Subject: Filming multirotor for our rental fleet

Hello,

We rent camera aircraft, with crews, to documentary and advertising producers. We need a multirotor with retracting legs and a three-axis camera gimbal. We would take 50 a year and service them ourselves.

The payload is 1 kg: a mirrorless camera with a 12 mm lens, 137 mm wide, 86 mm high and about 120 mm long, with a 1/4-20 socket. Its picture is about 55 degrees high. In a level hover, a level shot ahead must show no part of the aircraft. Looking 35 degrees down, the view must be clear all round. Pan must be endless, tilt at least 25 degrees up and 95 down, and roll 45 each way. Pan and tilt should reach 75 degrees a second.

We own many 22.2 V, 10 Ah packs, 56 x 170 x 68 mm and 1.35 kg each, with XT90 anti-spark plugs; please use those. We need 0.23 h of hover, and our field charging is planned round 1,550 W in hover.

Ready to fly, it must weigh no more than 12.5 kg, so that one person can carry it. With legs raised and propellers in any position, it must fit a floor space of 1.35 x 1.35 m in our vans.

It flies near people, so it must still land under control after one motor fails. Automatic landings touch down at 0.5 m/s, often on concrete and with some sideways drift. With the legs down, the gimbal must clear the ground by 150 mm in any camera position. We fly on dry days only, from 0 to 35 °C.

We aim for a cost of 9,000 euros each, without the camera and packs.

Kind regards,
Equipment manager

## Design

**What the brief turns into**

I plan on 10.2 kg at take-off, and check the loss of a motor at 12.5 kg. Three cases size the structure:
- Full thrust on one arm.
- A landing at an assumed 2.5 g on the legs, with sideways drag of 0.3 of that load.
- The camera's jolt at 0.5 m/s. With 2.5 kg of gimbal and camera on four isolators of an assumed 13 N/mm each, this is 0.5 x √(52,000 / 2.5) = 72 m/s², about 7 g.

**1. Eight rotors on four arms**

- A quadcopter filling 1.35 m could swing 650 mm propellers and hover on less power, but one dead motor brings it down.
- A flat ring of eight fits with propellers of about 380 mm, and also hovers well. It needs eight arms, with twice the tubes and clamps, which works against the 9,000 euros.
- I put two motors back to back on each of four arms. This costs some efficiency, because the lower rotor works in the upper one's wash.

The propellers are 457 mm, 460 mm from the centre. Neighbouring discs are 193 mm apart, so a raised leg lies between them.

Full thrust is about 21 kg, an estimate. If one motor stops, its arm and the opposite one can give 2.2 kg each and the other two 4.05 kg each. That carries 12.5 kg, and a full pair can give 5.2 kg.

**2. Hover power and the customer's packs**

Ideal power for 100 N on four discs (0.656 m²) is 100^1.5 / √(2 x 1.2 x 0.656) = 0.80 kW. The 1,550 W therefore allows 51 % overall efficiency. Two packs hold 444 Wh; 80 % of that at 1,550 W lasts 0.23 h. One pack, with 1.35 kg less to lift, would give only about 0.14 h.

At an estimated 3,900 rpm, 194 W a motor is at most 0.47 N m, against 0.55 rated. Each controller is limited to 22 A, so the whole draws at most 8 x 22 + 4 = 180 A, or 90 A a plug. Hover takes 70 A, which one pack's path can carry if the other opens.

**3. Arms and deck**

Each arm is a 30 x 1 mm aluminium tube. A quarter of full thrust, 52 N, acts 312 mm beyond the outer clamp: 16 N m on 639 mm³ is 25 MPa, and the tip rises 0.8 mm. Carbon tube would be lighter, but aluminium is stiff enough and suits the cost aim.

The tubes lie in split clamps between two 2.5 mm decks. All 32 clamp halves share one profile. Dowels fix each arm's length and the rotors' tilt. The decks, spine and tray are phenolic laminate, which is light, insulating and cheap to rout.

**4. Camera ahead, packs behind**

The pan axis is 180 mm ahead of the centre and the packs are 122 mm behind it, so they largely balance. Putting the camera under the centre would leave the packs and spine round its view.

Two 15 mm square rails carry the gimbal. Their bevelled noses stay about 25 mm from the lower blades.

**5. Legs that lock without their servos**

At 2.5 g each leg takes 125 N upward and 38 N sideways. About its pivot this is at worst, with the drag outward, 125 x 0.069 + 38 x 0.455 = 26 N m. A servo on the pivot, with 3.2 N m at its peak, could not hold that.

Instead, the servo turns a 15 mm crank, linked to a 23 mm lever on the leg. At both ends of the stroke the crank rests on a post, 8 degrees past centre. The landing puts 26 / 0.0195 = 1.33 kN, taken as 1.4 kN, into the link of the leg that is dragged outward, and its gears carry none of it. The other leg is dragged inward, which pushes its crank off the post: (17.3 - 8.6) / 0.0195 = 450 N, 1.3 mm from the crank's axis, is 0.6 N m, within the servo's rating.

Lifting needs at most 0.9 N m at the leg, or 0.8 N m at the crank, against 1.1 rated. Two cheeks run right across the aircraft, so the two legs' moments meet there and spare the spine. The 25 x 1 mm leg tube sees at most 26 N m / 435 mm³ = 60 MPa.

**6. A gimbal without gears**

Gear play would show in the picture, so all three axes are direct drive with hollow shafts. A slip ring makes pan endless.

| Axis | Needs | Rated |
|---|---|---|
| Pan | 0.02 kg m² to 75°/s in 0.2 s: 0.13 N m | 0.35 N m |
| Roll | 1.5 kg, 10 mm off balance: 0.15 N m | 0.35 N m |
| Tilt | 1 kg, 5 mm off balance: 0.05 N m | 0.2 N m |

Slides in the pan arm, crossbar and camera seat bring each axis into balance. Tilt is held at both ends, with dowels keeping the ends in line.

The roll plate alone carries the overhung yoke. 1.7 kg x 72 m/s² x 0.12 m = 15 N m, on 27.2 x 5² / 6 = 113 mm³ between its screw holes, gives 130 MPa. A 3 mm plate would see about 360 MPa and bend for good, so this one is 5 mm.

On the wire-rope isolators the gimbal bounces at about 23 Hz, well below the rotors' 65 Hz.

**7. Making fifty a year**

No part justifies a mould.
- Frame plates: routed laminate.
- Gimbal plates and cheeks: laser-cut aluminium, with fitted seats reamed or milled.
- Tubes and rails: sawn and drilled in jigs.
- Clamps, cranks, links and saddle: milled from bar.
- Motor housings, shafts and posts: turned.
- Leg joints, plugs and lead clamps: printed in nylon powder.
- Bought: stators and magnet rings, bearings, propellers, controllers, servos, slip ring, isolators, encoders and avionics.

**8. Leads**

Phase leads run inside the arms, through grommets, to keyed plugs. The 8 AWG battery leads are clamped at the spine's tail. Roll has a loose loop; the pan and tilt leads run through their shafts.

**9. Assembly and service**

1. Build the motors; balance each lift bell before it goes in.
2. Bolt motors and plates to the arm tips.
3. Lay the arms in the lower deck, tighten the inner clamps, plug in the motors and close the top deck. The inner screw heads pass through that deck, so the arms stay set when it comes off.
4. Build both legs on the front cheek and close with the rear one.
5. Fit out the spine and hang it under the deck.
6. Hang the gimbal; fit and balance the camera.
7. Fit the tray and packs, and the propellers last.

Pulling both XT90 plugs isolates everything.

**10. Check against the brief**

- 50 a year: met; every process suits it.
- Service by the customer: not yet shown. A motor comes off with its plate on four screws, but its bearings are pressed in; how to change them, and with which tools, has to be worked out before release.
- Camera: met; 151 mm between the cradle's sides, a 1/4-20 screw, and 1 kg in the load cases.
- View: met. Ahead, the lower rotor tips stand about 35 degrees above the lens, against 27.5 in the picture. Looking 35 degrees down, all of the frame lies above the view. Nose-down flight will bring rotor tips into a level shot, and level side shots show a skid and rotor tips.
- Gimbal travel: met; endless pan, tilt 30 up and 110 down, roll 60 each way. Speed: to be tested; the motors are rated for 90°/s on pan and tilt.
- Customer's packs and plugs: met.
- 0.23 h and 1,550 W: open, and to be tested. At 10.2 kg they need 51 % overall efficiency; at 11.3 kg they would need 60 %. With only 51 %, 11.3 kg would draw about 1.8 kW and hover for 0.20 h. Either 1.1 kg must come off, or a thrust test must prove the 60 %.
- 12.5 kg: likely, but to be weighed on the first aircraft. I planned on 10.2 kg; a piece-by-piece estimate is nearer 11.3 kg, which is less than a tenth under the limit, eats into the hover margin and adds 11 % to the leg loads above.
- Floor space: met; 1,193 mm over the raised skids, 1,108 mm over the propellers.
- Landing after a motor failure: to be tested.
- Landing at 0.5 m/s: to be tested. The roll bearings are the first limit, at an estimated 0.6 m/s; the laminate deck and tray follow at about 0.9 m/s.
- Ground clearance: met; about 225 mm level and 175 mm at full roll.
- Dry days, 0 to 35 °C: to be tested. The motors are open for cooling and must not fly in rain.
- 9,000 euros: not costed; the parts list must be priced before the design is released. Fewer arms, aluminium tube, shared clamps and no moulds serve it. Complete bought lift motors may prove cheaper than kits in our own housings.

design.py (build123d, millimetres) builds the pieces and their assembly, and ends with product, the parts list, where each made piece names the folder of its shop programs. Part 1 of 4:

FILE: design.py
"""Coaxial X8 filming multirotor with retracting legs and a three-axis camera gimbal, in flight with its legs raised."""

import math
from collections import defaultdict, namedtuple

from build123d import *


# The nose points to +y. Heights count from the plane of the arm tubes.
ARM_Z = 328  # that plane above the lowest point of the gimbal
LAMINATE = "phenolic laminate"
CLEAR = {2.5: 2.9, 3: 3.4, 4: 4.5, 5: 5.5}  # clearance holes, ISO 273 medium
PITCH = {2.5: 0.45, 3: 0.5, 4: 0.7, 5: 0.8, 6: 1, 12: 1}
RUN_OUT = 2.5  # a blind tapped hole is drilled so much deeper than its thread
LEAD_IN = 0.4
BOND = 0.06  # play of a bonded seat
PRINT_PLAY = 0.4  # of a bonded seat in printed nylon
RUN = 0.04  # play of a running or slip fit
PRESS, SHAFT_PRESS = 0.03, 0.015  # steel in aluminium, on 12 and on 6 mm
BEARING_PRESS = 0.01  # an outer ring in aluminium, N7
BEARING_SLIDE = 0.01  # a 6 mm journal in an inner ring that a spring must move, g6
DOWEL_D, DOWEL_L, DOWEL_HOLE = 3, 8, 6  # dowels, and the depth of their blind holes
DOWEL_SLIP, DOWEL_SLOT = 3.02, (3.6, DOWEL_D + RUN)  # the reamed hole and the milled slot of a plate that slips onto two ISO 2338 m6 dowels
SLOT_PLACE = 0.015  # each flank of that slot, plus or minus

# Arms and deck
ARM_R, ARM_D, ARM_WALL = 460, 30, 1  # centre to rotor axis; tube
ARM_ROOT, ARM_TIP = 72, 26  # the tube runs from this radius to so far past the rotor axis
ARM_ANGLES = {"front right": 45, "front left": 135, "rear left": 225, "rear right": 315}
LEFT_HANDED = ("front left", "rear right")  # their rotors turn clockwise as seen from the nut, so the thread is M6 left-hand
ARM_PORT_D, ARM_PORT_BORE, ARM_PORT_LEAN = 10, 7, 40  # way in for the phase wires, its grommets' bore, and its angle from upright
BAND_L, BAND_T, BAND_END = 50, 0.3, 24
CLAMP_W, CLAMP_T, CLAMP_GAP, CLAMP_BOLT = 44, 8, 0.5, 18
ROOT_CLAMPS, TIP_CLAMP = (84, 144), 19
DECK_GAP, DECK_T, DECK_R, LOBE_R, LOBE_W = 34, 2.5, 142, 152, 52
DECK_TOP = DECK_GAP / 2 + DECK_T
DECK_POST = (133, 29)
VENT = (64, 118, 16, 30)  # inner and outer radius and half widths
DECK_PORT_R, DECK_PORT, GROMMET_WALL = 40, (36, 18), 1  # ways down for the supply leads
POST_D, POST_THREAD = 6, 10
MOTOR_PLATE, MOTOR_RELIEF = (48, 44), 12
PLUG_L, PLUG_FLANGE, LAMP_D, LAMP_SEAT, BOARD_T = 8, 2, 20, 2, 1.6
LENS_H, LENS_WALL = 8, 1.2  # green at the tail
THUMB_NUT = (9, 11, 15, 19)  # stem, its height, head, whole height

# Outer-rotor motors
Motor = namedtuple("Motor", "d tube stator stack ring ceiling bearing low high bolts wire wire_r pilot tooth yoke back_iron")
B686, B626, B6801 = (6, 13, 5, 8.2), (6, 19, 6, 10.2), (12, 21, 5, 14.9)  # bore, outside, width, inner ring
LIFT = Motor(d=44, tube=16, stator=35, stack=(9.5, 27.5), ring=41.5, ceiling=31.5, bearing=B686, low=0, high=24.5, bolts=12.5, wire=7, wire_r=13, pilot=0, tooth=3.2, yoke=1.6, back_iron=1.6)
LARGE = Motor(d=63, tube=25, stator=52, stack=(9, 17), ring=60, ceiling=20.5, bearing=B6801, low=2, high=15, bolts=17.7, wire=5, wire_r=17.7, pilot=2, tooth=4.5, yoke=2.4, back_iron=2.2)
SMALL = LARGE._replace(d=48, stator=40, ring=45.6, tooth=3.2, yoke=1.6, back_iron=1.5)
FLANGE_T, SKIRT_Z, END_TURN, AIR_GAP = 5, 6, 2.5, 0.35
SLOTS, POLES, POLE_ARC = 12, 14, 0.75  # a magnet covers so much of its pole
BELL_SHOULDER, BELL_CONE, BELL_NECK, BELL_TOP = 32, 38, 22, 45.5
BELL_VENTS, BELL_VENT_D, BELL_VENT_R, GRUB_Z = 6, 5, 15, 41.5
SHAFT_D, SHAFT_COLLAR, SHAFT_END, SHAFT_FLAT = 6, 8, -3.3, 0.5
CLIP_GROOVE, CLIP_D, CLIP_T, GROOVE_W = 4, 9, 0.7, 0.8  # DIN 6799
WAVE_H = 1.2  # the wave washer over the clip, as fitted; its 44 N are more than a rotor's thrust
CLIP_Z = LIFT.low - WAVE_H - CLIP_T  # the clip's back, on the groove's outer wall
PROP_D, PROP_PITCH, PROP_HUB, PROP_T = 457, 155, 30, 11  # 18 x 6.1 inch
BLADE = [(9, 15, 8.5), (24, 21, 7), (48, 34, 5), (85, 42, 4), (130, 38, 3.2), (175, 28, 2.2), (210, 17, 1.4), (PROP_D / 2, 6, 0.8)]  # radius, chord, thickness
WASHER_T = 1.6
WASHERS = {3: (3.2, 7, 0.5), 4: (4.3, 9, 0.8), 5: (5.3, 10, 1), 6: (6.4, 12, WASHER_T)}  # ISO 7089
SPINNER_Z = BELL_TOP + PROP_T + WASHER_T
SPINNER_D, SPINNER_H, SPINNER_THREAD, TOMMY_D, TOMMY_Z = 13, 22.5, 9, 2.5, 15.5
SHAFT_TOP = SPINNER_Z + 7.5
DRUM_H, DRUM_BOLTS = 25, 12  # gimbal motors: height, and radius of the screws in the bell
HOLLOW_D, HOLLOW_BORE, HOLLOW_HEAD, HOLLOW_HEAD_T, HOLLOW_END = 12, 8, 16, 1.5, -3.5
RING_NUT_D, RING_NUT_T, RING_NUT_SLOT, SHIM_D, PILOT_D = 17, 8, (3, 2), 15, 24
SPACER_L = LARGE.high - LARGE.low - LARGE.bearing[2]
ENCODER_D, ENCODER_H, ENCODER_T, ENCODER_GAP, ENCODER_PLUG = 22, 3, 2, 0.5, (12, 6, 3)  # magnet ring and the board that reads it
HUB_D, HUB_T, HUB_FLOOR, HUB_SPIGOT = 32, 11, 2, (11, 2.5)
LINER_L = 40  # a silicone tube lines the pan and tilt shafts for their leads

# Spine plate and battery cage
SPINE_DROP, SPINE_T = 60, 4
SPINE_TOP = -DECK_TOP - SPINE_DROP
SPINE_LOW = SPINE_TOP - SPINE_T
SPINE_TAIL, SPINE_NOSE, SPINE_WAIST = -235, 114, 108
RAIL_X, RAIL_Y, RAIL_W, RAIL_WALL, RAIL_BOLTS = 85, (36, 242), 15, 1.5, (44, 94)  # two square tubes carry the gimbal
PLATE_POSTS = [(sx * x, y) for x, y in ((100, 38), (100, -38), (52, -122)) for sx in (1, -1)]
RAIL_NUTS, RAIL_POSTS = ([(sx * RAIL_X, y) for sx in (1, -1)] for y in RAIL_BOLTS)
SPINE_POSTS = PLATE_POSTS + RAIL_POSTS
CAGE_H, CAGE_X, CAGE_Y, TRAY_T = 95, 82, (-222, -122, -30), 3
TRAY_TOP = SPINE_LOW - CAGE_H
PACK, PACK_X, PACK_Y, PAD_T, BALANCE_PLUG = (56, 170, 68), 39, -122, 3, (17, 8, 6)
STRAP_W, STRAP_T, STRAP_Y = 20, 1.2, 50
Plug = namedtuple("Plug", "width thick nose grip poles")
XT90, XT60, XT30, PHASE_PLUG = Plug(22, 10.5, 10, 10, 11), Plug(16, 8, 8, 12, 7.2), Plug(10, 5, 6, 8, 5), Plug(18, 8, 8, 10, 5)
XT90_SOCKET_H, SHEATH_L, SHEATH_LAP, MAIN_LEAD = 21, 16, 5, 6.4  # 8 AWG
PLUGS_AT, PLUGS_LEAN = ((-7, -255, -134), (19, -270, -151)), (14, -8)  # the mouths of the two sockets, which hang free behind the packs
INLET, INLET_LANES, INLET_BOLT, INLET_SQUEEZE = (66, 12, 5.5), (6, 17), 28, 0.3  # the clamp on their leads: minus inside, plus outside
INLET_Y = SPINE_TAIL + INLET[1] / 2
FUSE, FUSE_AT, MONITOR, MONITOR_AT = (22, 70, 18), (22, -170), (26, 40, 14), (15, -100)
DISTRIBUTOR, DISTRIBUTOR_BOLT, OUTLET_AT, FUSED_OUTLET = (88, 88, 14), 36, (36, 12), (0, 14)

# Retracts: u runs outward from the leg's pivot
PIVOT_X, PIVOT_Z, PIVOT_D, PIVOT_HEAD, PIVOT_FLOAT = 136, -100, 6, 12, 0.5
LEG_UP, PAST_CENTRE = 2.5, 8
LEG_D, LEG_WALL, LEG_DROP, LEG_L = 25, 1, 23, 446
HOLDER_U, HOLDER_HALF, HOLDER_R, LEVER_HALF, LEVER_R = (-8, 28), 15.8, 16, 5.5, 23
PINCH_AT, SLIT, CROSS_PIN_U, CROSS_PIN_D = (20, -42.5), 1.2, 0, 3
CHEEK_T, CHEEK_WEB, SUNK_D = 3, 22, 6.8
BLOCK_U, BLOCK_H, BLOCK_L, BLOCK_FLANGE, BLOCK_BOLT_Y, BLOCK_SCREW = (-48, -28), 13, 64, 4, 26, 6.5
CHEEK_TOP = SPINE_LOW - PIVOT_Z - BLOCK_FLANGE
CRANK_AT, CRANK_R, CRANK_HUB, CRANK_T, CRANK_JOURNAL, CRANK_H, CRANK_SEAT, STOP_R = (36, 26), 15, 6.5, 5, 10, 12.1, 3.5, 9
LINK_L, LINK_W, LINK_SHANK, FORK_L, EYE_R, LINK_PIN, LINK_BUSH_L, LINK_PLAY = 42, 20, 8, 15, 6, 6, 10, 0.5
PIN_SEAT, PIN_M6 = 5.98, 6.008  # the undersize reamer for those pins, and their mean size
CRANK_FACE, FORK_W = LINK_W / 2 + LINK_PLAY, 2 * (LEVER_HALF + LINK_PLAY)
IDLER_CRANK_H, KEY_WAY = DECK_GAP / 2 + CHEEK_T - CRANK_FACE, 6.5
SERVO, SERVO_EARS, SERVO_AXIS, SERVO_HOLES, SERVO_SPACER = (40.4, 20, 36.7), (54.5, 2.5), 10.1, (49.5, 10), 12
SERVO_UP, SERVO_COLLAR, SPLINE_D, SPLINE_ROOT, SPLINE_TEETH, SPLINE_H, SOCKET_H = 10, 1.6, 5.9, 5.4, 25, 3.8, 3.5  # 25-tooth servo spline
SPRING_POST, FOOT_POST, COLLAR_U, COLLAR_EYE, COLLAR_W = (17, 2), (-42, -50), 143, 17, 6
SPRING_D, SPRING_WIRE, SPRING_COIL = 6.4, 0.8, (42, 114)
SKID_D, SKID_WALL, SKID_L, TEE_WALL, TEE_SOCKET, TEE_L, TEE_W, TEE_GUSSET, TEE_BOLT = 22, 1, 424, 2, 31, 40, 60, 6, 24
CAP_D, CAP_GRIP, CAP_END = 28, 18, 12  # the four rubber ends stand 1 mm below the T-joints
LEG_END = LEG_L - SKID_D / 2 - 1
VIDEO_U, VIDEO = 235, (58, 24, 14)

# Gimbal, from the point where its roll and tilt axes meet
PAN_Y, GIMBAL_Z, PAN_POSE = 180, -269, 8
YOKE_Y, PAN_TRIM = 33, 12  # that point lies so far ahead of the pan axis, where all that pans is in balance; the pan arm slides either way
ISOLATOR_AT, ISOLATOR_H, ISOLATOR_BAR, ROPE_D = (RAIL_X, 60), 38, (32, 12, 8), 2.4  # wire rope
GIMBAL_T, CAGE_POST_R, RELEASE_W = 3, 40, 70
GIMBAL_TOP = SPINE_LOW - RAIL_W - ISOLATOR_H
PAN_BASE = GIMBAL_TOP + DECK_GAP
SLIP_D, SLIP_L, SLIP_FLANGE, SLIP_BOLTS, SLIP_STUB, SLEEVE_L, BRIDGE_H = 12.5, 20, (24, 2), 9, (5, 5), 14, 12  # 12.5 mm capsule slip ring
BRIDGE_Z = PAN_BASE + GIMBAL_T + BRIDGE_H
PAN_ARM_TOP, PAN_ARM_T, PAN_ARM_W, PAN_BOLT, SPINDLE_FLANGE, SPINDLE_LIP = -146, 16, 24, 10, 4, 3
SPINDLE_L = PAN_BASE - DRUM_H - PAN_ARM_TOP
COLUMN_Y, COLUMN_END, BOSS_R, PINCH_R, LUG_HALF = -105, -235, 17, 20.5, 7
PAN_REACH, COLUMN_L = -COLUMN_Y - YOKE_Y, PAN_ARM_TOP - COLUMN_END
SADDLE_H, SADDLE_SCREWS = 20, (12.5, 5)
SADDLE_Z = COLUMN_END + SADDLE_H / 2 - GIMBAL_Z
ROLL_BASE = COLUMN_Y - BOSS_R
ROLL_PLATE_T = 5  # its neck alone carries the overhung yoke and camera, bent across its thickness
ROLL_RANGE, ROLL_STOP_D, ROLL_STOP_Z, ROLL_TRIM = 60, 4, 39, 4  # the crossbar slides sideways on its hub
BAR_Y, BAR_T, BAR_H, BAR_X, BAR_SCREW, BAR_FLOOR = ROLL_BASE + DRUM_H + HUB_T, 10, 20, (-103, 96), 5.5, 3
BAR_DROP, BAR_PAD, BAR_DOWEL, BAR_BOSS = 16, 30, 11, 40  # the bar runs so far below the roll axis
BAR_ENDS, BAR_DOWELS = ([(BAR_Y + BAR_T / 2, side * z - BAR_DROP) for side in (1, -1)] for z in (BAR_SCREW, BAR_DOWEL))
CRADLE_X = (BAR_X[0] + DRUM_H + HUB_T + GIMBAL_T, 87)  # inner faces
TILT_RANGE, TILT_STOP_R = (-110, 30), 23
SEAT_Z, SEAT_TRIM, SEAT_T, SEAT_W, SEAT_SCREW, TRIPOD_D = -31, 6, 6, 56, 20, 6.35  # the seat slides up and down; 1/4-20 UNC camera screw
IDLER_D, IDLER_H, IDLER_BOLTS, STUB_D, STUB_SPIGOT, STUB_FLOAT = 37, 17, 14, 9, (5, 2.5), 0.5
STUB_L = BAR_X[1] - CRADLE_X[1]
CONTROL_EAR = 36
TRIPOD_Y, CAMERA_SET, CAMERA_TRIM = -10, -7, 15  # the socket in the camera; the camera slid back until it balances; its travel either way
CAMERA_X, CAMERA_Y, CAMERA_H, LENS_D, LENS_Z, LENS_END = (-56, 81), (-32, 8), 70, 64, 35, 84
HDMI, HDMI_NOSE, HDMI_AT = (13, 9, 5), (6.4, 2.8, 5), (-16, 11)  # angled type D plug of a ribbon lead, on the camera's left face
SENSOR, SENSOR_X = (58, 34, 22), 56
OPERATOR_RADIO, OPERATOR_RADIO_Z = (32, 22, 9), -183

MAST_AT, MAST_D, FOOT_H, FOOT_SOCKET, GPS_Z, GPS_D, GPS_H, MAST_SEAT_H = (18, -80), 4, 38, 22, 121, 50, 9, 11
MAST_L, MAST_DOWEL = GPS_Z - 3 - (DECK_TOP + FOOT_H - FOOT_SOCKET), 7.5
STATUS, STATUS_Y = (27, 8, 27), -137
ESC, ESC_R, ESC_SIDE, TIE_W, TIE_T = (56, 25, 10), 80, 14, 3.6, 1.2
AERIAL_LEAD, AERIAL_TIE_Y = 2, 222  # the second aerial's lead is tied to the left rail, so that it cannot reach the lower rotor
PLATFORM, PLATFORM_POST, PLATFORM_H, FLIGHT = (76, 76), 32, 10, (44, 62, 15)
REGULATOR, REGULATOR_R, REGULATOR_HOLES, BOARD_HOLE, REGULATOR_H = (96, 64), 3, (43, 27), 3.2, 6
REGULATOR_Y = 80
SUPPLY_PLUG, GIMBAL_PLUG, VIDEO_PLUG, LAMP_PLUG, SERVO_PLUG, SIGNAL_PLUG = (0, 26), (12, 26), (-12, -26), (24, 26), (42, 8), (42, -10)  # on that board
LAMP_LEAD = 5  # off the arm's axis

UP, DOWN, X, Y = Vector(0, 0, 1), Vector(0, 0, -1), Vector(1, 0, 0), Vector(0, 1, 0)
ABOVE, BELOW = (Align.CENTER, Align.CENTER, Align.MIN), (Align.CENTER, Align.CENTER, Align.MAX)


def polar(r, angle, centre=(0, 0)):
    return centre[0] + r * math.cos(math.radians(angle)), centre[1] + r * math.sin(math.radians(angle))


def bearing_to(a, b):
    return math.degrees(math.atan2(b[1] - a[1], b[0] - a[0]))


def corner(a, b, opposite):
    """The angle between sides a and b of a triangle."""
    return math.degrees(math.acos((a * a + b * b - opposite * opposite) / (2 * a * b)))


def turned_by(point, angle):
    return polar(math.hypot(*point), bearing_to((0, 0), point) + angle)


def square(x, y):
    return [(x, y), (-x, y), (-x, -y), (x, -y)]


def facing(origin, z_dir, x_dir=None):
    return Location(Plane(origin=origin, x_dir=x_dir, z_dir=z_dir))


def lever_for(pin, reach):
    """The lever's angle when its eye lies so far from a pin."""
    return bearing_to((0, 0), pin) + corner(LEVER_R, math.hypot(*pin), reach)


# The crank goes past centre against a post at both ends: folded under the link with the leg down, stretched with the leg up.
# So the servo holds nothing in flight, and a landing at 2.5 g with 0.3 of side drag, 1.4 kN in the link, misses its gears.
CRANK_DOWN = bearing_to(polar(LEVER_R, lever_for(CRANK_AT, LINK_L - CRANK_R)), CRANK_AT) - PAST_CENTRE
CRANK_UP = bearing_to(CRANK_AT, polar(LEVER_R, lever_for(CRANK_AT, LINK_L + CRANK_R))) % 360 + PAST_CENTRE
CRANK_PIN = polar(CRANK_R, CRANK_UP, CRANK_AT)
LEVER_UP = lever_for(CRANK_PIN, LINK_L)
LEVER_PIN = polar(LEVER_R, LEVER_UP)
CRANK_SWING = round(CRANK_UP - CRANK_DOWN, 1)
LEG_RANGE = [round(LEVER_UP - lever_for(CRANK_AT, LINK_L + side * CRANK_R) - side * 0.1, 1) for side in (1, -1)]  # between the dead centres
STOP_POSTS = [polar(CRANK_HUB + POST_D / 2, angle + turn, polar(STOP_R, angle, CRANK_AT)) for angle, turn in ((CRANK_UP, 90), (CRANK_DOWN, -90))]
TIE_POSTS = [*STOP_POSTS, SPRING_POST, FOOT_POST]
SERVO_MIDDLE = SERVO_AXIS - SERVO[0] / 2
EAR_HOLES = [(SERVO_MIDDLE + u, v) for u, v in square(SERVO_HOLES[0] / 2, SERVO_HOLES[1] / 2)]
SERVO_SCREWS = [(CRANK_AT[0] + u, CRANK_AT[1] + v) for u, v in EAR_HOLES]
LEVER_EYE = polar(LEVER_R, LEVER_UP - LEG_UP)
SPRING_HOOK = turned_by((COLLAR_U, COLLAR_EYE - LEG_DROP), LEG_UP)
SPRING_L = math.dist(SPRING_POST, SPRING_HOOK)
BLOCK_MID = sum(BLOCK_U) / 2
BLOCK_ROW = (BLOCK_H + BLOCK_FLANGE) / 2  # screws and dowel, below the block's top
BLOCK_DOWEL = (BLOCK_MID, CHEEK_TOP + BLOCK_FLANGE - BLOCK_ROW)
BLOCK_SCREWS = [(BLOCK_MID + u, BLOCK_DOWEL[1]) for u in (-BLOCK_SCREW, BLOCK_SCREW)]
BLOCK_BOLTS = square(PIVOT_X + BLOCK_MID, BLOCK_BOLT_Y)
ISOLATORS = [(x, PAN_Y + y) for x, y in square(*ISOLATOR_AT)]
CAGE_POSTS = [(side * CAGE_X, y) for side in (1, -1) for y in CAGE_Y]
DECK_POSTS = [turned_by((DECK_POST[0], side * DECK_POST[1]), a) for a in range(0, 360, 90) for side in (1, -1)]
INNER_BOLTS, OUTER_BOLTS, CAP_SCREWS = ([turned_by((r, side * CLAMP_BOLT), a) for a in ARM_ANGLES.values() for side in (1, -1)] for r in (*ROOT_CLAMPS, ROOT_CLAMPS[0] + CLAMP_T))
REGULATOR_BOLTS = [(x, REGULATOR_Y + y) for x, y in square(*REGULATOR_HOLES)]
ARM_DOWELS = (ROOT_CLAMPS[0] - ARM_R, -TIP_CLAMP)  # along the tube; they fix its length and the rotors' tilt
ARM_PORT = Vector(0, *polar(1, 90 - ARM_PORT_LEAN))
ARMING_AT, ARMING_D, TOP_PORT_Y, TOP_PORT = (-62, -108), 8, -52, (22, 14)


def rounded(corners):
    """A sketch of straight sides; a corner's third number is its radius."""
    path = []
    for a, b, c in zip(corners[-1:] + corners[:-1], corners, corners[1:] + corners[:1]):
        at, r = Vector(*b[:2]), b[2] if len(b) > 2 else 0
        back, on = (Vector(*a[:2]) - at).normalized(), (Vector(*c[:2]) - at).normalized()
        half = math.acos(back.dot(on)) / 2
        path.append([at + back * (r / math.tan(half)), at + (back + on).normalized() * (r / math.sin(half) - r), at + on * (r / math.tan(half))] if r else [at])
    with BuildSketch() as sketch:
        with BuildLine():
            for this, following in zip(path, path[1:] + path[:1]):
                if len(this) > 1:
                    ThreePointArc(*this)
                if (following[0] - this[-1]).length > 1e-6:
                    Line(this[-1], following[0])
        make_face()
    face = sketch.sketch.face()
    return face if face.normal_at().Z > 0 else -face


def half_section(corners):
    """The section (r, z) of a round piece; a corner's third number is its chamfer, or its radius if negative."""
    points = []
    for a, b, c in zip(corners[-1:] + corners[:-1], corners, corners[1:] + corners[:1]):
        if len(b) > 2 and b[2] > 0:
            points += [tuple(Vector(*b[:2]) + (Vector(*n[:2]) - Vector(*b[:2])).normalized() * b[2])[:2] for n in (a, c)]
        else:
            points.append((*b[:2], -b[2]) if len(b) > 2 else b)
    return Plane.XZ * rounded(points)


def mirrored(right):
    """An outline from its right half."""
    return right + [(-x, *rest) for x, *rest in reversed(right) if x]


def holes(places, d, depth=None):
    """Holes that go in against each place's z; through the piece if no depth is given."""
    with Locations(*places):
        Cylinder(d / 2, depth or 200, align=BELOW if depth else Align.CENTER, mode=Mode.SUBTRACT)


def tapped(places, d, depth):
    holes(places, d, depth)
    holes(places, d - PITCH[d], depth + RUN_OUT)


def dowel_holes(places):
    holes(places, DOWEL_D, DOWEL_HOLE)
    holes(places, DOWEL_D - 0.2, DOWEL_HOLE + 0.7)


def lead_in(place, d):
    """Chamfers the mouth of a bore that goes in against the place's z."""
    with Locations(place):
        Cone(d / 2 - LEAD_IN, d / 2 + LEAD_IN, 2 * LEAD_IN, align=BELOW, mode=Mode.SUBTRACT)


def motor_bolts(r, z=0):
    return [(*polar(r, a), z) for a in range(45, 360, 90)]


# ---------------------------------------------------------------- Deck and arms
def deck_outline():
    with BuildSketch() as outline:
        Circle(DECK_R)
        for angle in (45, 135):
            RectangleRounded(2 * LOBE_R, LOBE_W, 5, rotation=angle)
        fillet([v for v in outline.vertices() if abs(math.hypot(v.X, v.Y) - DECK_R) < 0.01 and min(abs(v.X), abs(v.Y)) > 1], 6)
        with Locations(*DECK_POSTS, *OUTER_BOLTS):
            Circle(CLEAR[3] / 2, mode=Mode.SUBTRACT)
    return outline.sketch


def make_top_deck():
    inner, outer, narrow, wide = VENT
    with BuildPart() as plate:
        extrude(deck_outline(), DECK_T)
        with BuildSketch():  # vents over the speed controllers
            for angle in (0, 90, 180):
                add(rounded([(inner, -narrow, 6), (outer, -wide, 6), (outer, wide, 6), (inner, narrow, 6)]), rotation=angle)
            with Locations((0, TOP_PORT_Y)):
                SlotOverall(*TOP_PORT)
        extrude(amount=DECK_T, mode=Mode.SUBTRACT)
        holes(square(PLATFORM_POST, PLATFORM_POST) + CAP_SCREWS, CLEAR[3])
        holes(INNER_BOLTS, 6.5)  # the inner clamps' screw heads pass, so the arms stay set while this deck is off
        holes([MAST_AT], CLEAR[4])
        holes([polar(MAST_DOWEL, 180, MAST_AT)], DOWEL_D + 0.1)
        holes([ARMING_AT], ARMING_D + 0.2)
    return plate.part


def make_bottom_deck():
    with BuildPart() as plate:
        extrude(deck_outline(), DECK_T)
        holes(SPINE_POSTS + INNER_BOLTS, CLEAR[3])
        with BuildSketch():  # cable ports, cooling slots and tie slots
            with PolarLocations(DECK_PORT_R, 4):
                SlotOverall(*DECK_PORT, rotation=90)
            with PolarLocations(ESC_R, 4):
                with Locations((0, ESC_SIDE), (0, -ESC_SIDE)):
                    SlotOverall(36, 12)
                with Locations(*[(0, side * (ESC_SIDE + ESC[1] / 2 + TIE_T / 2)) for side in (1, -1)]):
                    SlotOverall(9, 4)
        extrude(amount=DECK_T, mode=Mode.SUBTRACT)
    return plate.part


def make_post(length):
    r = POST_D / 2
    with BuildPart() as post:
        revolve(half_section([(0, 0), (r, 0, 0.3), (r, length, 0.3), (0, length)]), Axis.Z)
        tapped([facing((0, 0, 0), DOWN), (0, 0, length)], 3, POST_THREAD)
    return post.part


def make_deck_post():
    return make_post(DECK_GAP)


def make_spine_post():
    return make_post(SPINE_DROP)


def make_cage_post():
    return make_post(CAGE_H)


def make_clamp_half(bolt):
    """The tube runs along z; the plate lies on the back, at +y."""
    with BuildPart() as clamp:
        with BuildSketch():
            add(rounded(mirrored([(CLAMP_W / 2, CLAMP_GAP / 2, 1), (CLAMP_W / 2, DECK_GAP / 2, 1)])))
            Circle(ARM_D / 2, mode=Mode.SUBTRACT)
        extrude(amount=CLAMP_T / 2, both=True)
        holes([facing((x, 0, 0), Y) for x in (CLAMP_BOLT, -CLAMP_BOLT)], bolt)
    return clamp.part


def make_clamp_cap():
    return make_clamp_half(CLEAR[3])


def make_root_cap():
    """Twice as long: one pair of screws pinches the arm, the other pair ties the top deck to it."""
    with BuildPart() as cap:
        add(make_clamp_cap())
        with Locations((0, 0, CLAMP_T)):
            add(make_clamp_half(3))
    return cap.part


def make_clamp_base():
    """Tapped through: the lower plate is screwed on from below, the cap drawn down from above. A dowel in its seat clocks the tube."""
    with BuildPart() as base:
        add(make_clamp_half(3))
        holes([facing((0, 0, 0), Y)], DOWEL_D)
    return base.part


def make_tube(d, wall, start, end):
    with BuildPart() as tube:
        with BuildSketch(Plane.YZ.offset(start)):
            Circle(d / 2)
            Circle(d / 2 - wall, mode=Mode.SUBTRACT)
        extrude(amount=end - start)
    return tube.part


def make_arm_tube():
    """Along x, with the rotor axis at the origin."""
    with BuildPart() as tube:
        add(make_tube(ARM_D, ARM_WALL, ARM_ROOT - ARM_R, ARM_TIP))
        holes([facing((0, 0, 0), ARM_PORT)], ARM_PORT_D)
        holes([(x, 0) for x in ARM_DOWELS], DOWEL_D + 0.1, ARM_D)
    return tube.part


def make_root_bush():
    """Lines the sawn end of the arm, where the leads come out"""
    r = (ARM_D - PRINT_PLAY) / 2 - ARM_WALL
    with BuildPart() as bush:
        revolve(half_section([(r - 2, -PLUG_L, 0.5), (r, -PLUG_L, 0.5), (r, 0), (ARM_D / 2, 0), (ARM_D / 2, PLUG_FLANGE, 0.5), (r - 2, PLUG_FLANGE, -2)]), Axis.Z)
    return bush.part


def make_motor_plate():
    with BuildPart() as plate:
        with BuildSketch():
            RectangleRounded(*MOTOR_PLATE, 5)
        extrude(amount=DECK_T)
        holes(square(TIP_CLAMP, CLAMP_BOLT) + motor_bolts(LIFT.bolts), CLEAR[3])
        holes([(0, 0)], MOTOR_RELIEF)
        holes([(0, LIFT.wire_r)], LIFT.wire + 0.5)
    return plate.part


def make_thumb_nut():
    stem, neck, head, height = THUMB_NUT
    with BuildPart() as nut:
        revolve(half_section([(0, 0), (stem / 2, 0, LEAD_IN), (stem / 2, neck - 2), (head / 2, neck + 1), (head / 2, height, 2), (0, height)]), Axis.Z)
        tapped([facing((0, 0, 0), DOWN)], 3, POST_THREAD)
    return nut.part


def make_tip_plug():
    """Closes the arm tube, and seats the lamp board and its lens."""
    r, seat = (ARM_D - PRINT_PLAY) / 2 - ARM_WALL, (LAMP_D + PRINT_PLAY) / 2
    with BuildPart() as plug:
        revolve(half_section([(seat - 2, -PLUG_L), (r, -PLUG_L, 0.8), (r, 0), (ARM_D / 2, 0), (ARM_D / 2, PLUG_FLANGE, 0.5), (seat, PLUG_FLANGE, LEAD_IN),
                              (seat, PLUG_FLANGE - LAMP_SEAT - BOARD_T), (seat - 2, PLUG_FLANGE - LAMP_SEAT - BOARD_T)]), Axis.Z)
    return plug.part


def make_lens():
    r = LAMP_D / 2
    with BuildPart() as lens:
        revolve(half_section([(r - LENS_WALL, 0), (r, 0, 0.3), (r, LENS_H + LAMP_SEAT, -7), (0, LENS_H + LAMP_SEAT), (0, LENS_H + LAMP_SEAT - LENS_WALL),
                              (r - LENS_WALL, LENS_H + LAMP_SEAT - LENS_WALL, LENS_WALL - 7)]), Axis.Z)
    return lens.part


def make_lamp_board():
    with BuildPart() as board:
        Cylinder(LAMP_D / 2, BOARD_T, align=ABOVE)
    return board.part


# ---------------------------------------------------------------- Motors
def make_motor_base(m):
    """Flange and bearing tube; each bearing's outer ring stops on the middle shoulder. A gimbal motor has a pilot for its plate."""
    _, outside, width, _ = m.bearing
    seat, tube, top, pilot = (outside - BEARING_PRESS) / 2, (m.tube - BOND) / 2, m.high + width, (PILOT_D - RUN) / 2
    spigot = [(pilot, -m.pilot, LEAD_IN), (pilot, 0)] if m.pilot else []
    with BuildPart() as base:
        revolve(half_section([(seat, -m.pilot, LEAD_IN), *spigot, (m.d / 2, 0, 0.5), (m.d / 2, FLANGE_T, 0.5), (m.tube / 2 + 1, FLANGE_T), (m.tube / 2 + 1, m.stack[0]), (tube, m.stack[0]),
                              (tube, top, LEAD_IN), (seat, top, LEAD_IN), (seat, m.high), (seat - 1, m.high), (seat - 1, m.low + width), (seat, m.low + width)]), Axis.Z)
        holes(motor_bolts(m.bolts), 3)
        holes([(m.wire_r, 0)], m.wire)
    return base.part


def make_lift_base():
    return make_motor_base(LIFT)


def make_large_base():
    return make_motor_base(LARGE)


def make_small_base():
    return make_motor_base(SMALL)


def bell_inside(m):
    """From the ceiling down to the skirt's rim, past the magnet ring's shoulder."""
    ledge = m.stator / 2 + 0.5
    return [(ledge, m.ceiling), (ledge, m.stack[1] + 0.5), (m.ring / 2, m.stack[1] + 0.5), (m.ring / 2, SKIRT_Z, 0.3), (m.d / 2, SKIRT_Z, 0.3)]


def make_lift_bell():
    with BuildPart() as bell:
        revolve(half_section([*bell_inside(LIFT), (LIFT.d / 2, BELL_SHOULDER), (BELL_NECK / 2, BELL_CONE), (BELL_NECK / 2, BELL_TOP, LEAD_IN),
                              (SHAFT_D / 2, BELL_TOP), (SHAFT_D / 2, LIFT.ceiling)]), Axis.Z)
        holes([polar(BELL_VENT_R, 30 + k * 360 / BELL_VENTS) for k in range(BELL_VENTS)], BELL_VENT_D)  # cooling
        holes([facing((0, 0, GRUB_Z), X)], 3)  # two opposed grub screws keep it in balance
    return bell.part


def make_lift_shaft():
    """The bearing at the clip slides on its journal, so that the wave washer's force reaches the balls"""
    r, seat, race = SHAFT_D / 2, (SHAFT_D + SHAFT_PRESS) / 2, LIFT.high + LIFT.bearing[2]
    slide, slide_end, groove = (SHAFT_D - BEARING_SLIDE) / 2, LIFT.low + LIFT.bearing[2] + 1, CLIP_Z + GROOVE_W
    with BuildPart() as shaft:
        revolve(half_section([(0, SHAFT_END), (slide, SHAFT_END, LEAD_IN), (slide, CLIP_Z), (CLIP_GROOVE / 2, CLIP_Z), (CLIP_GROOVE / 2, groove), (slide, groove), (slide, slide_end), (r, slide_end + 0.5),
                              (r, race), (SHAFT_COLLAR / 2, race), (SHAFT_COLLAR / 2, LIFT.ceiling), (seat, LIFT.ceiling), (seat, BELL_TOP - 1), (r, BELL_TOP - 0.5),
                              (r, SHAFT_TOP, 0.6), (0, SHAFT_TOP)]), Axis.Z)
        with Locations((r, 0, GRUB_Z), (-r, 0, GRUB_Z)):  # flats for the grub screws
            Box(2 * SHAFT_FLAT, SHAFT_D, 5, mode=Mode.SUBTRACT)
    return shaft.part


def make_spinner():
    r = SPINNER_D / 2
    with BuildPart() as nut:
        revolve(half_section([(0, 0), (r, 0, 0.5), (r, 12, -30), (2, SPINNER_H, -2), (0, SPINNER_H)]), Axis.Z)
        tapped([facing((0, 0, 0), DOWN)], 6, SPINNER_THREAD)
        holes([facing((0, 0, TOMMY_Z), Y)], TOMMY_D)  # for a tommy bar
    return nut.part


def make_drum(m):
    with BuildPart() as bell:
        revolve(half_section([*bell_inside(m), (m.d / 2, DRUM_H, 1.5), (HOLLOW_D / 2, DRUM_H, LEAD_IN), (HOLLOW_D / 2, m.ceiling)]), Axis.Z)
        holes(motor_bolts(DRUM_BOLTS), 3)
    return bell.part


def make_large_bell():
    return make_drum(LARGE)


def make_small_bell():
    return make_drum(SMALL)


def make_hollow_shaft():
    """Its head lies on the bell and pilots the next link; the ring nut clamps shim, inner rings and spacer against the bell."""
    r, end, top = HOLLOW_D / 2, HOLLOW_END, DRUM_H + HOLLOW_HEAD_T
    with BuildPart() as shaft:
        revolve(half_section([(HOLLOW_BORE / 2, end), (r, end, 0.6), (r, LARGE.ceiling), (r + PRESS / 2, LARGE.ceiling + 0.5), (r + PRESS / 2, DRUM_H), ((HOLLOW_HEAD - RUN) / 2, DRUM_H),
                              ((HOLLOW_HEAD - RUN) / 2, top, LEAD_IN), (HOLLOW_BORE / 2, top)]), Axis.Z)
    return shaft.part


def make_ring_nut():
    """M12 x 1, drawn up to 5 N m by a key in its slot; its nose touches the inner ring only, and its head carries the encoder's ring."""
    with BuildPart() as nut:
        revolve(half_section([(HOLLOW_D / 2, 0), (RING_NUT_D / 2, 0, 0.3), (RING_NUT_D / 2, RING_NUT_T, 1), (HOLLOW_D / 2, RING_NUT_T)]), Axis.Z)
        Box(2 * RING_NUT_D, *RING_NUT_SLOT, align=ABOVE, mode=Mode.SUBTRACT)
    return nut.part


def make_bearing_spacer():
    """Between the inner rings, so that the nut's force passes the balls by. It is lapped to the gap between its own two inner rings, drawn together with 10 N, for a light preload."""
    bore = (HOLLOW_D + 0.1) / 2
    with BuildPart() as spacer:
        revolve(half_section([(bore, 0), (SHIM_D / 2, 0, 0.2), (SHIM_D / 2, SPACER_L, 0.2), (bore, SPACER_L)]), Axis.Z)
    return spacer.part


def make_motor_hub():
    """Sits on the shaft's head; its spigot centres the next link."""
    spigot, top = (HUB_SPIGOT[0] - RUN) / 2, HUB_T + HUB_SPIGOT[1]
    with BuildPart() as hub:
        revolve(half_section([(HOLLOW_HEAD / 2, 0, LEAD_IN), (HUB_D / 2, 0, 0.5), (HUB_D / 2, HUB_T, 0.5), (spigot, HUB_T), (spigot, top, LEAD_IN), (HOLLOW_BORE / 2, top),
                              (HOLLOW_BORE / 2, HUB_T - HUB_FLOOR), (HOLLOW_HEAD / 2, HUB_T - HUB_FLOOR)]), Axis.Z)
        holes(motor_bolts(DRUM_BOLTS), CLEAR[3])
    return hub.part


# ---------------------------------------------------------------- Spine and battery cage
def make_spine_plate():
    nose = RAIL_X + 9
    with BuildPart() as plate:
        with BuildSketch():
            add(rounded(mirrored([(CAGE_X + 8, SPINE_TAIL, 8), (CAGE_X + 8, -70, 15), (SPINE_WAIST, -48, 8), (SPINE_WAIST, 48, 8), (nose, 64, 15), (nose, SPINE_NOSE, 8)])))
            for x in (54, -54):  # lightening windows
                with Locations((x, -174)):
                    RectangleRounded(36, 72, 10, mode=Mode.SUBTRACT)
                with Locations((x, -79)):
                    RectangleRounded(36, 54, 10, mode=Mode.SUBTRACT)
            RectangleRounded(56, 56, 10, mode=Mode.SUBTRACT)
            with Locations((0, REGULATOR_Y - 2)):
                RectangleRounded(72, 46, 10, mode=Mode.SUBTRACT)
        extrude(amount=SPINE_T)
        holes(SPINE_POSTS + RAIL_NUTS + CAGE_POSTS + REGULATOR_BOLTS + square(DISTRIBUTOR_BOLT, DISTRIBUTOR_BOLT) + [(x, INLET_Y) for x in (INLET_BOLT, -INLET_BOLT)], CLEAR[3])
        holes(BLOCK_BOLTS, CLEAR[4])
    return plate.part


RAIL_ISOLATORS, RAIL_KEY_WAYS = (PAN_Y - ISOLATOR_AT[1], PAN_Y + ISOLATOR_AT[1]), {3: 7, 4: 8.5}


def make_rail():
    """Along y. Each screw bears on one wall, and is reached through the other; the bevelled nose keeps 25 mm from the lower rotor."""
    (tail, nose), half = RAIL_Y, RAIL_W / 2
    with BuildPart() as rail:
        with BuildSketch(Plane.XZ.offset(-tail)):
            Rectangle(RAIL_W, RAIL_W)
            Rectangle(RAIL_W - 2 * RAIL_WALL, RAIL_W - 2 * RAIL_WALL, mode=Mode.SUBTRACT)
        extrude(amount=tail - nose - RAIL_W)
        split(bisect_by=Plane(origin=(0, nose, 0), z_dir=(0, 1, 1)), keep=Keep.BOTTOM)
        holes([(0, y) for y in RAIL_BOLTS], CLEAR[3])
        holes([(0, y) for y in RAIL_BOLTS], RAIL_KEY_WAYS[3], RAIL_W)
        holes([(0, y) for y in RAIL_ISOLATORS], CLEAR[4], RAIL_W)
        holes([(0, RAIL_ISOLATORS[0], half)], RAIL_KEY_WAYS[4], half)
    return rail.part


def make_battery_tray():
    edge, ear = CAGE_X - 6, CAGE_X + 6
    tail, middle, front = CAGE_Y
    with BuildPart() as tray:
        with BuildSketch():
            add(rounded(mirrored([(58, tail + 12, 8), (edge - 4, tail - 6, 4), (ear, tail - 6, 5), (ear, tail + 8, 4), (edge, tail + 20, 8), (edge, middle - 18, 8), (ear, middle - 7, 4),
                                  (ear, middle + 7, 4), (edge, middle + 18, 8), (edge, front - 20, 8), (ear, front - 8, 4), (ear, front + 6, 5), (edge - 4, front + 6, 4), (58, front - 12, 8)])))
            for x in (PACK_X, -PACK_X):
                with Locations((x, PACK_Y)):
                    RectangleRounded(32, 56, 8, mode=Mode.SUBTRACT)
                    with Locations(*square(PACK[0] / 2 + 2, STRAP_Y)):
                        SlotOverall(STRAP_W + 6, 4, rotation=90, mode=Mode.SUBTRACT)
        extrude(amount=TRAY_T)
        holes(CAGE_POSTS, CLEAR[3])
    return tray.part


def make_battery_pad():
    with BuildPart() as pad:
        with BuildSketch():
            RectangleRounded(PACK[0] - 6, PACK[1] - 20, 5)
        extrude(amount=PAD_T)
    return pad.part


def make_inlet_bracket():
    """Two of these clamp the four battery leads on the spine's tail, clear of its edge; the grooves are flared at both ends."""
    (_, depth, height), r = INLET, (MAIN_LEAD - INLET_SQUEEZE) / 2
    with BuildPart() as groove:
        revolve(half_section([(0, -depth / 2), (r + 1.2, -depth / 2), (r, 3 - depth / 2, -4), (r, depth / 2 - 3, -4), (r + 1.2, depth / 2), (0, depth / 2)]), Axis.Z)
    with BuildPart() as bracket:
        with BuildSketch():
            RectangleRounded(*INLET[:2], 3)
        extrude(amount=height)
        with Locations(*[facing((side * x, 0, height), Y) for x in INLET_LANES for side in (1, -1)]):
            add(groove.part, mode=Mode.SUBTRACT)
        holes([(INLET_BOLT, 0), (-INLET_BOLT, 0)], CLEAR[3])
    return bracket.part


# ---------------------------------------------------------------- Retracts and legs: flat pieces lie in (u, v), about their middle plane
def both_sides(points):
    """Places in the retracts' plane, counted from the aircraft's middle."""
    return [(side * (PIVOT_X + u), v, *rest) for u, v, *rest in points for side in (1, -1)]


CHEEK_SEATS = [((0, 0), PIVOT_D), (CRANK_AT, CRANK_JOURNAL + 2), (BLOCK_DOWEL, DOWEL_D)]


def make_cheek():
    """Runs across the aircraft, so that the two legs' moments meet in its web and pass the spine by. The web is"""
    top, reach, heel = CRANK_AT[1] + 11, SERVO_SCREWS[0][0] + 5, FOOT_POST[0] - 8
    half = [(heel, CHEEK_TOP - CHEEK_WEB, 10), (heel, -58, 6), (-14, -58, 8), (23, -20, 10), (23, 8, 4), (reach, 13, 4), (reach, top, 4), (-4, top, 5), (BLOCK_U[1] + 2, CHEEK_TOP, 3)]
    with BuildPart() as cheek:
        extrude(rounded(mirrored([(PIVOT_X + u, v, r) for u, v, r in half])), CHEEK_T)
        holes(both_sides(BLOCK_SCREWS + TIE_POSTS + SERVO_SCREWS), CLEAR[3])
        with Locations(*[(*at, CHEEK_T) for at in both_sides(SERVO_SCREWS)]):  # these heads lie flush under the crank
            Cone(1, SUNK_D / 2, SUNK_D / 2 - 1, align=BELOW, mode=Mode.SUBTRACT)
        for at, d in CHEEK_SEATS:
            holes(both_sides([at]), d)
    return cheek.part


def make_retract_block():
    """Lies between the cheeks; its flange is bolted to the spine beside the posts that carry it."""
    width = BLOCK_U[1] - BLOCK_U[0]
    with BuildPart() as block:
        for length, height, r in ((DECK_GAP, BLOCK_H, 1), (BLOCK_L, BLOCK_FLANGE, 4)):
            with BuildSketch():
                RectangleRounded(width, length, r)
            extrude(amount=-height)
        holes([(0, BLOCK_BOLT_Y), (0, -BLOCK_BOLT_Y)], CLEAR[4])
        tapped([facing((x, y, -BLOCK_ROW), (0, y, 0)) for x, y in square(BLOCK_SCREW, DECK_GAP / 2)], 3, 8)
        dowel_holes([facing((0, y, -BLOCK_ROW), (0, y, 0)) for y in (DECK_GAP / 2, -DECK_GAP / 2)])
    return block.part


def make_leg_holder():
    (heel, mouth), low, high = HOLDER_U, -LEG_DROP - HOLDER_R, HOLDER_R - LEG_DROP
    shoulder = [(mouth, high, 1), (9, high, 4.5), (7, 7, 6)]
    angle = LEVER_UP - LEG_UP
    eye = [(*polar(EYE_R * math.sqrt(2), angle + turn, LEVER_EYE), EYE_R - 0.5) for turn in (-45, 45)]
    with BuildPart() as holder:
        extrude(rounded([(heel, low, 1), (mouth, low, 1), *shoulder, (heel, 7, 6)]), HOLDER_HALF, both=True)
        extrude(rounded([(heel, low, 1), (6, low, 4.5), (12, low - 8, 3), (mouth, low - 8, 3), *shoulder, (-1, 7, 4.5), *eye, (heel, -2, 6)]), LEVER_HALF, both=True)
        holes([facing((0, -LEG_DROP, 0), X)], LEG_D)
        lead_in(facing((mouth, -LEG_DROP, 0), X), LEG_D)
        with Locations((0, low - 2)):
            Box(100, 16, SLIT, mode=Mode.SUBTRACT)
        holes([(0, 0)], PIVOT_D + 2)
        holes([LEVER_EYE], LINK_PIN + 2)
        holes([PINCH_AT], CLEAR[3])
        holes([(CROSS_PIN_U, -LEG_DROP)], CROSS_PIN_D)
    return holder.part


def spline_outline(play=0.0):
    return [polar((SPLINE_ROOT if k % 2 else SPLINE_D) / 2 + play, k * 180 / SPLINE_TEETH) for k in range(2 * SPLINE_TEETH)]


def crank_web(height):
    """The link lies on z = 0, between two webs, whose journals run in the cheeks."""
    with BuildPart() as web:
        with BuildSketch():
            with Locations((CRANK_R / 2, 0)):
                SlotCenterToCenter(CRANK_R, 2 * CRANK_HUB)
        extrude(amount=CRANK_T)
        Cylinder((CRANK_JOURNAL - RUN) / 2, height, align=ABOVE)
        chamfer(web.faces().sort_by(Axis.Z)[-1].edges(), LEAD_IN)
        holes([(CRANK_R, 0)], PIN_SEAT)
    return web.part

def make_crank():
    """Takes the servo's spline."""
    with BuildPart() as crank:
        add(crank_web(CRANK_H))
        holes([(0, 0)], CLEAR[3])
        holes([facing((0, 0, 0), DOWN)], KEY_WAY, CRANK_SEAT)
        with BuildSketch(Plane.XY.offset(CRANK_H)):
            Polygon(*spline_outline(), align=None)
        extrude(amount=-SOCKET_H, mode=Mode.SUBTRACT)
    return crank.part


def make_idler_crank():
    """Carries the crank pin's other end; the servo's screw goes in through its journal."""
    with BuildPart() as crank:
        add(crank_web(IDLER_CRANK_H))
        holes([(0, 0)], KEY_WAY)
    return crank.part


def make_link():
    """Forked round the lever, so that both its pins are in double shear."""
    with BuildPart() as link:
        with BuildSketch() as outline:
            with Locations((0, 0), (LINK_L, 0)):
                Circle(EYE_R)
            with Locations((LINK_L / 2, 0)):
                Rectangle(LINK_L, LINK_SHANK)
            fillet([v for v in outline.vertices() if abs(abs(v.Y) - LINK_SHANK / 2) < 0.01], 6)
        extrude(amount=LINK_W / 2, both=True)
        Box(2 * FORK_L, 3 * EYE_R, FORK_W, mode=Mode.SUBTRACT)
        holes([(0, 0)], PIN_SEAT)
        holes([(LINK_L, 0)], LINK_PIN + 2)
    return link.part


PIVOT_GRIP = DECK_GAP + 2 * CHEEK_T + PIVOT_FLOAT


def make_pivot_pin():
    r, groove = (PIVOT_D - RUN) / 2, -PIVOT_GRIP - GROOVE_W
    with BuildPart() as pin:
        revolve(half_section([(0, groove - 1.6), (r, groove - 1.6, LEAD_IN), (r, groove), (CLIP_GROOVE / 2, groove), (CLIP_GROOVE / 2, -PIVOT_GRIP), (r, -PIVOT_GRIP), (r, 0),
                              (PIVOT_HEAD / 2, 0), (PIVOT_HEAD / 2, 2, 0.6), (0, 2)]), Axis.Z)
    return pin.part


def make_leg_tube():
    with BuildPart() as tube:
        add(make_tube(LEG_D, LEG_WALL, HOLDER_U[0], LEG_END))
        holes([(CROSS_PIN_U, 0)], CROSS_PIN_D)
        holes([facing((LEG_L - TEE_BOLT, 0, 0), Y)], CLEAR[3])
    return tube.part


def make_skid():
    return make_tube(SKID_D, SKID_WALL, -SKID_L / 2, SKID_L / 2)


TEE_SEAT = TEE_SOCKET / 2 - 0.5


def make_tee():
    """The skid runs along z, the leg comes in from -x. Two gussets take a landing on the skid's end."""
    sleeve, socket, floor = SKID_D / 2 + TEE_WALL, TEE_SOCKET / 2, LEG_END - LEG_L
    with BuildPart() as tee:
        revolve(half_section([(0, -TEE_W / 2), (sleeve, -TEE_W / 2, 0.6), (sleeve, TEE_W / 2, 0.6), (0, TEE_W / 2)]), Axis.Z)
        with Locations(facing((0, 0, 0), -X)):
            add(Solid.revolve(half_section([(0, 0), (sleeve - 1, 0), (socket, -floor - 3), (socket, TEE_L, 0.6), (0, TEE_L)]), 360, Axis.Z))
        with BuildSketch(Plane.XZ):
            Polygon((floor, TEE_W / 2 - 2), (2 - TEE_L, socket - 1), (2 - TEE_L, 1 - socket), (floor, 2 - TEE_W / 2), align=None)
        extrude(amount=TEE_GUSSET / 2, both=True)
        with Locations(facing((-TEE_BOLT, 0, 0), Y)):  # seats of the cross bolt
            Cylinder(4, 2 * TEE_SEAT)
        holes([facing((-TEE_BOLT, side * (TEE_SEAT + 2), 0), Y * side) for side in (1, -1)], 8, 2)
        holes([(0, 0)], SKID_D + PRINT_PLAY)
        holes([facing((-TEE_L, 0, 0), -X)], LEG_D + PRINT_PLAY, TEE_L + floor)
        holes([facing((-TEE_L, 0, 0), -X)], LEG_D - 7, TEE_L)
        lead_in(facing((-TEE_L, 0, 0), -X), LEG_D + PRINT_PLAY)
        holes([facing((-TEE_BOLT, 0, 0), Y)], CLEAR[3])
    return tee.part


COLLAR_HALF, COLLAR_GUIDE = 5, 17.5


def make_spring_collar():
    """A slit ring on the leg; the spring's eye hangs on its pinch screw, and the lug below guides the video leads."""
    with BuildPart() as collar:
        with BuildSketch(Plane.YZ):
            Circle(LEG_D / 2 + 3.5)
            with Locations((COLLAR_EYE - 3, 0)):
                RectangleRounded(13, 2 * COLLAR_HALF, 1)
            with Locations((-COLLAR_GUIDE, 0)):
                RectangleRounded(7, 2 * COLLAR_HALF, 2)
                SlotOverall(6, 3.4, rotation=90, mode=Mode.SUBTRACT)
            Circle(LEG_D / 2, mode=Mode.SUBTRACT)
            with Locations((COLLAR_EYE, 0)):
                Rectangle(14, 2, mode=Mode.SUBTRACT)
        extrude(amount=COLLAR_W / 2, both=True)
        holes([(0, COLLAR_EYE)], CLEAR[3])
        holes([facing((0, COLLAR_EYE, side * (COLLAR_HALF + 10)), (0, 0, side)) for side in (1, -1)], 7, 10)
    return collar.part


# ---------------------------------------------------------------- Gimbal
CAGE_BOLTS = [polar(CAGE_POST_R, a) for a in range(45, 360, 90)]


def make_gimbal_plate():
    arm, angle = math.hypot(*ISOLATOR_AT) + 12, bearing_to((0, 0), ISOLATOR_AT)
    tip = [(*turned_by((arm, side * 11), angle), 9) for side in (-1, 1)]
    with BuildPart() as plate:
        extrude(rounded([(0, -30, 40), *[(x, -y, r) for x, y, r in reversed(tip)], (34, 0, 20), *tip, (0, 30, 40), *[(-x, y, r) for x, y, r in reversed(tip)], (-34, 0, 20), *[(-x, -y, r) for x, y, r in tip]]), GIMBAL_T)
        holes([(0, 0)], HUB_D + 4)
        holes(CAGE_BOLTS, CLEAR[3])
        holes(square(*ISOLATOR_AT), CLEAR[4])
    return plate.part


def stator_seat(m, angle=0):
    """Screw holes, the seat of the motor's pilot and the way for the leads."""
    holes(motor_bolts(m.bolts), CLEAR[3])
    holes([(0, 0)], PILOT_D)
    holes([polar(m.wire_r, angle)], m.wire + 0.5)


def make_release_plate():
    with BuildPart() as plate:
        with BuildSketch():
            RectangleRounded(RELEASE_W, RELEASE_W, 8)
        extrude(amount=GIMBAL_T)
        holes(CAGE_BOLTS, CLEAR[3])
        stator_seat(LARGE, -90)
    return plate.part


SLIP_SCREWS = [polar(SLIP_BOLTS, a) for a in (0, 120, 240)]


def make_slip_ring_bridge():
    """Spans two posts of the pan motor's cage, and holds the slip ring over its shaft."""
    with BuildPart() as bridge:
        extrude(rounded(mirrored([(SLIP_FLANGE[0] / 4, -SLIP_FLANGE[0] / 2 - 1, 12), (CAGE_POST_R + 5, -4, 3), (CAGE_POST_R + 5, 4, 3), (SLIP_FLANGE[0] / 4, SLIP_FLANGE[0] / 2 + 1, 12)])), GIMBAL_T)
        holes([(0, 0)], SLIP_D + 0.2)
        holes(SLIP_SCREWS, 2.5)
        holes([(CAGE_POST_R, 0), (-CAGE_POST_R, 0)], CLEAR[3])
    return bridge.part


def make_pan_spindle():
    """Goes on from the pan motor's bell, along +z; the pan arm slides between its two lips."""
    end, seat = SPINDLE_L + SPINDLE_LIP, HOLLOW_HEAD_T + 0.3
    with BuildPart() as spindle:
        revolve(half_section([(HOLLOW_HEAD / 2, 0, LEAD_IN), (HUB_D / 2, 0, 0.5), (HUB_D / 2, end, 0.5), (HOLLOW_BORE / 2, end), (HOLLOW_BORE / 2, seat), (HOLLOW_HEAD / 2, seat)]), Axis.Z)
        with Locations((0, 0, SPINDLE_L)):
            Box(PAN_ARM_W + 0.1, 2 * HUB_D, SPINDLE_LIP, align=ABOVE, mode=Mode.SUBTRACT)
        holes(motor_bolts(DRUM_BOLTS), CLEAR[3])
        holes(motor_bolts(DRUM_BOLTS, SPINDLE_L), 6, SPINDLE_L - SPINDLE_FLANGE)
        tapped([(0, y, SPINDLE_L) for y in (PAN_BOLT, -PAN_BOLT)], 5, 10)
    return spindle.part


PAN_SLOT = 2 * (PAN_BOLT + PAN_TRIM) + CLEAR[5]


def make_pan_arm():
    """Two screws in its slot clamp it to the spindle where the yoke balances; the leads come down between them."""
    column, half = -PAN_REACH, PAN_ARM_W / 2
    with BuildPart() as arm:
        extrude(rounded(mirrored([(LUG_HALF, column - PINCH_R - 4.5, 2), (LUG_HALF, column - BOSS_R + 1, 4.5), (BOSS_R, column - 9, 10), (BOSS_R, column + 12, 12), (half, column + 26, 20),
                                  (half, PAN_SLOT / 2 + 5, 6)])), -PAN_ARM_T)
        with BuildSketch():
            SlotOverall(PAN_SLOT, CLEAR[5], rotation=90)
            with Locations((0, column + BOSS_R + 14)):
                SlotOverall(28, 16, rotation=90)
        extrude(amount=-PAN_ARM_T, mode=Mode.SUBTRACT)
        holes([(0, column)], LEG_D)
        lead_in(facing((0, column, -PAN_ARM_T), DOWN), LEG_D)
        with Locations((0, column - PINCH_R)):
            Box(SLIT, 20, 4 * PAN_ARM_T, mode=Mode.SUBTRACT)
        holes([facing((0, column - PINCH_R, -PAN_ARM_T / 2), X)], CLEAR[3])
        holes([facing((0, column, -PAN_ARM_T / 2), X)], CROSS_PIN_D)
    return arm.part


COLUMN_PINS = (GIMBAL_Z + ROLL_STOP_Z - COLUMN_END, COLUMN_L - PAN_ARM_T / 2)


def make_column():
    """A cross pin at each end sets the roll axis square to the pan arm, and hangs the yoke even with a slack clamp."""
    with BuildPart() as tube:
        add(make_tube(LEG_D, LEG_WALL, 0, COLUMN_L))
        holes([facing((COLUMN_PINS[0], 0, 0), Y)], ROLL_STOP_D)
        holes([(COLUMN_PINS[1], 0)], CROSS_PIN_D)
    return tube.part


def make_saddle():
    """Pinches the column's foot; the roll plate is screwed to its back."""
    lug = -PINCH_R - 4.5
    with BuildPart() as saddle:
        extrude(rounded([(BOSS_R, -BOSS_R, 1), (BOSS_R, BOSS_R - 1, 12), (-9, BOSS_R - 1, 8), (-BOSS_R + 2, LUG_HALF, 4.5), (lug, LUG_HALF, 2), (lug, -LUG_HALF, 2), (-BOSS_R, -LUG_HALF, 4.5), (-BOSS_R, -BOSS_R, 1)]),
                SADDLE_H / 2, both=True)
        holes([(0, 0)], LEG_D)
        lead_in((0, 0, SADDLE_H / 2), LEG_D)
        holes([facing((0, 0, ROLL_STOP_Z - SADDLE_Z), Y)], ROLL_STOP_D)
        with Locations((-PINCH_R, 0)):
            Box(20, SLIT, 2 * SADDLE_H, mode=Mode.SUBTRACT)
        holes([facing((-PINCH_R, 0, 0), Y)], CLEAR[3])
        holes([facing((-PINCH_R, -BOSS_R, 0), -Y)], 6, BOSS_R - LUG_HALF)
        tapped([facing((x, -BOSS_R, z), -Y) for x, z in square(*SADDLE_SCREWS)], 3, 6)
    return saddle.part


ROLL_PLATE_SCREWS = [(x, SADDLE_Z + z) for x, z in square(*SADDLE_SCREWS)]
CONTROL_SCREWS = [(CONTROL_EAR, 0), (-CONTROL_EAR, 0)]


def make_roll_plate():
    ear = CONTROL_EAR + 6
    with BuildPart() as plate:
        extrude(rounded(mirrored([(18, -26, 10), (ear, -7, 5), (ear, 7, 5), (BOSS_R, 28, 10), (BOSS_R, SADDLE_Z + SADDLE_H / 2, 3)])), ROLL_PLATE_T)
        holes(ROLL_PLATE_SCREWS + CONTROL_SCREWS, CLEAR[3])
        stator_seat(LARGE, 90)
    return plate.part


BAR_POCKETS = [(BAR_X[0] + 15, -21), (21, BAR_X[1] - 15)]
BAR_CREST = ROLL_STOP_Z * math.cos(math.radians(ROLL_RANGE)) - ROLL_STOP_D / 2
CREST_POCKETS, CREST_POCKET_D = [(x, 11 - BAR_CREST) for x in (28, -28)], 16


def make_crossbar():
    """Its y points down, its z toward the camera. Its straight crest meets the column's lower pin at each end of the roll."""
    left, right = BAR_X
    edge = lambda y, pad: [(left, pad, 0.5), (left + 10, pad, 6), (left + 22, y, 12), (right - 22, y, 12), (right - 10, pad, 6), (right, pad, 0.5)]
    top, bottom = (edge(BAR_DROP + side * BAR_H / 2, BAR_DROP + side * BAR_PAD / 2) for side in (-1, 1))
    crest = [(-BAR_BOSS, BAR_DROP - BAR_H / 2, 8), (-BAR_BOSS, -BAR_CREST, 2), (BAR_BOSS, -BAR_CREST, 2), (BAR_BOSS, BAR_DROP - BAR_H / 2, 8)]
    with BuildPart() as bar:
        extrude(rounded(top[:3] + crest + top[3:] + bottom[::-1]), BAR_T)
        with BuildSketch(Plane.XY.offset(BAR_T)):
            for start, end in BAR_POCKETS:
                with Locations(((start + end) / 2, BAR_DROP)):
                    SlotOverall(end - start, BAR_H - 6)
            with Locations(*CREST_POCKETS):
                Circle(CREST_POCKET_D / 2)
        extrude(amount=BAR_FLOOR - BAR_T, mode=Mode.SUBTRACT)
        with BuildSketch():
            SlotCenterToCenter(2 * ROLL_TRIM, HUB_SPIGOT[0])
            with Locations(*motor_bolts(DRUM_BOLTS)):
                SlotCenterToCenter(2 * ROLL_TRIM, CLEAR[3])
        extrude(amount=BAR_T, mode=Mode.SUBTRACT)
        tapped([facing((x, BAR_DROP + y, BAR_T / 2), (x, 0, 0)) for x in BAR_X for y in (BAR_SCREW, -BAR_SCREW)], 3, 8)
        dowel_holes([facing((x, BAR_DROP + y, BAR_T / 2), (x, 0, 0)) for x in BAR_X for y in (BAR_DOWEL, -BAR_DOWEL)])
    return bar.part


def dowel_seats(hole, slot):
    """The hole places a plate on its first dowel; the slot points at the hole, and clocks the plate on the second"""
    holes([hole], DOWEL_SLIP)
    with BuildSketch() as opening:
        with Locations(slot):
            SlotOverall(*DOWEL_SLOT, rotation=bearing_to(slot, hole))
    extrude(opening.sketch, GIMBAL_T, mode=Mode.SUBTRACT)
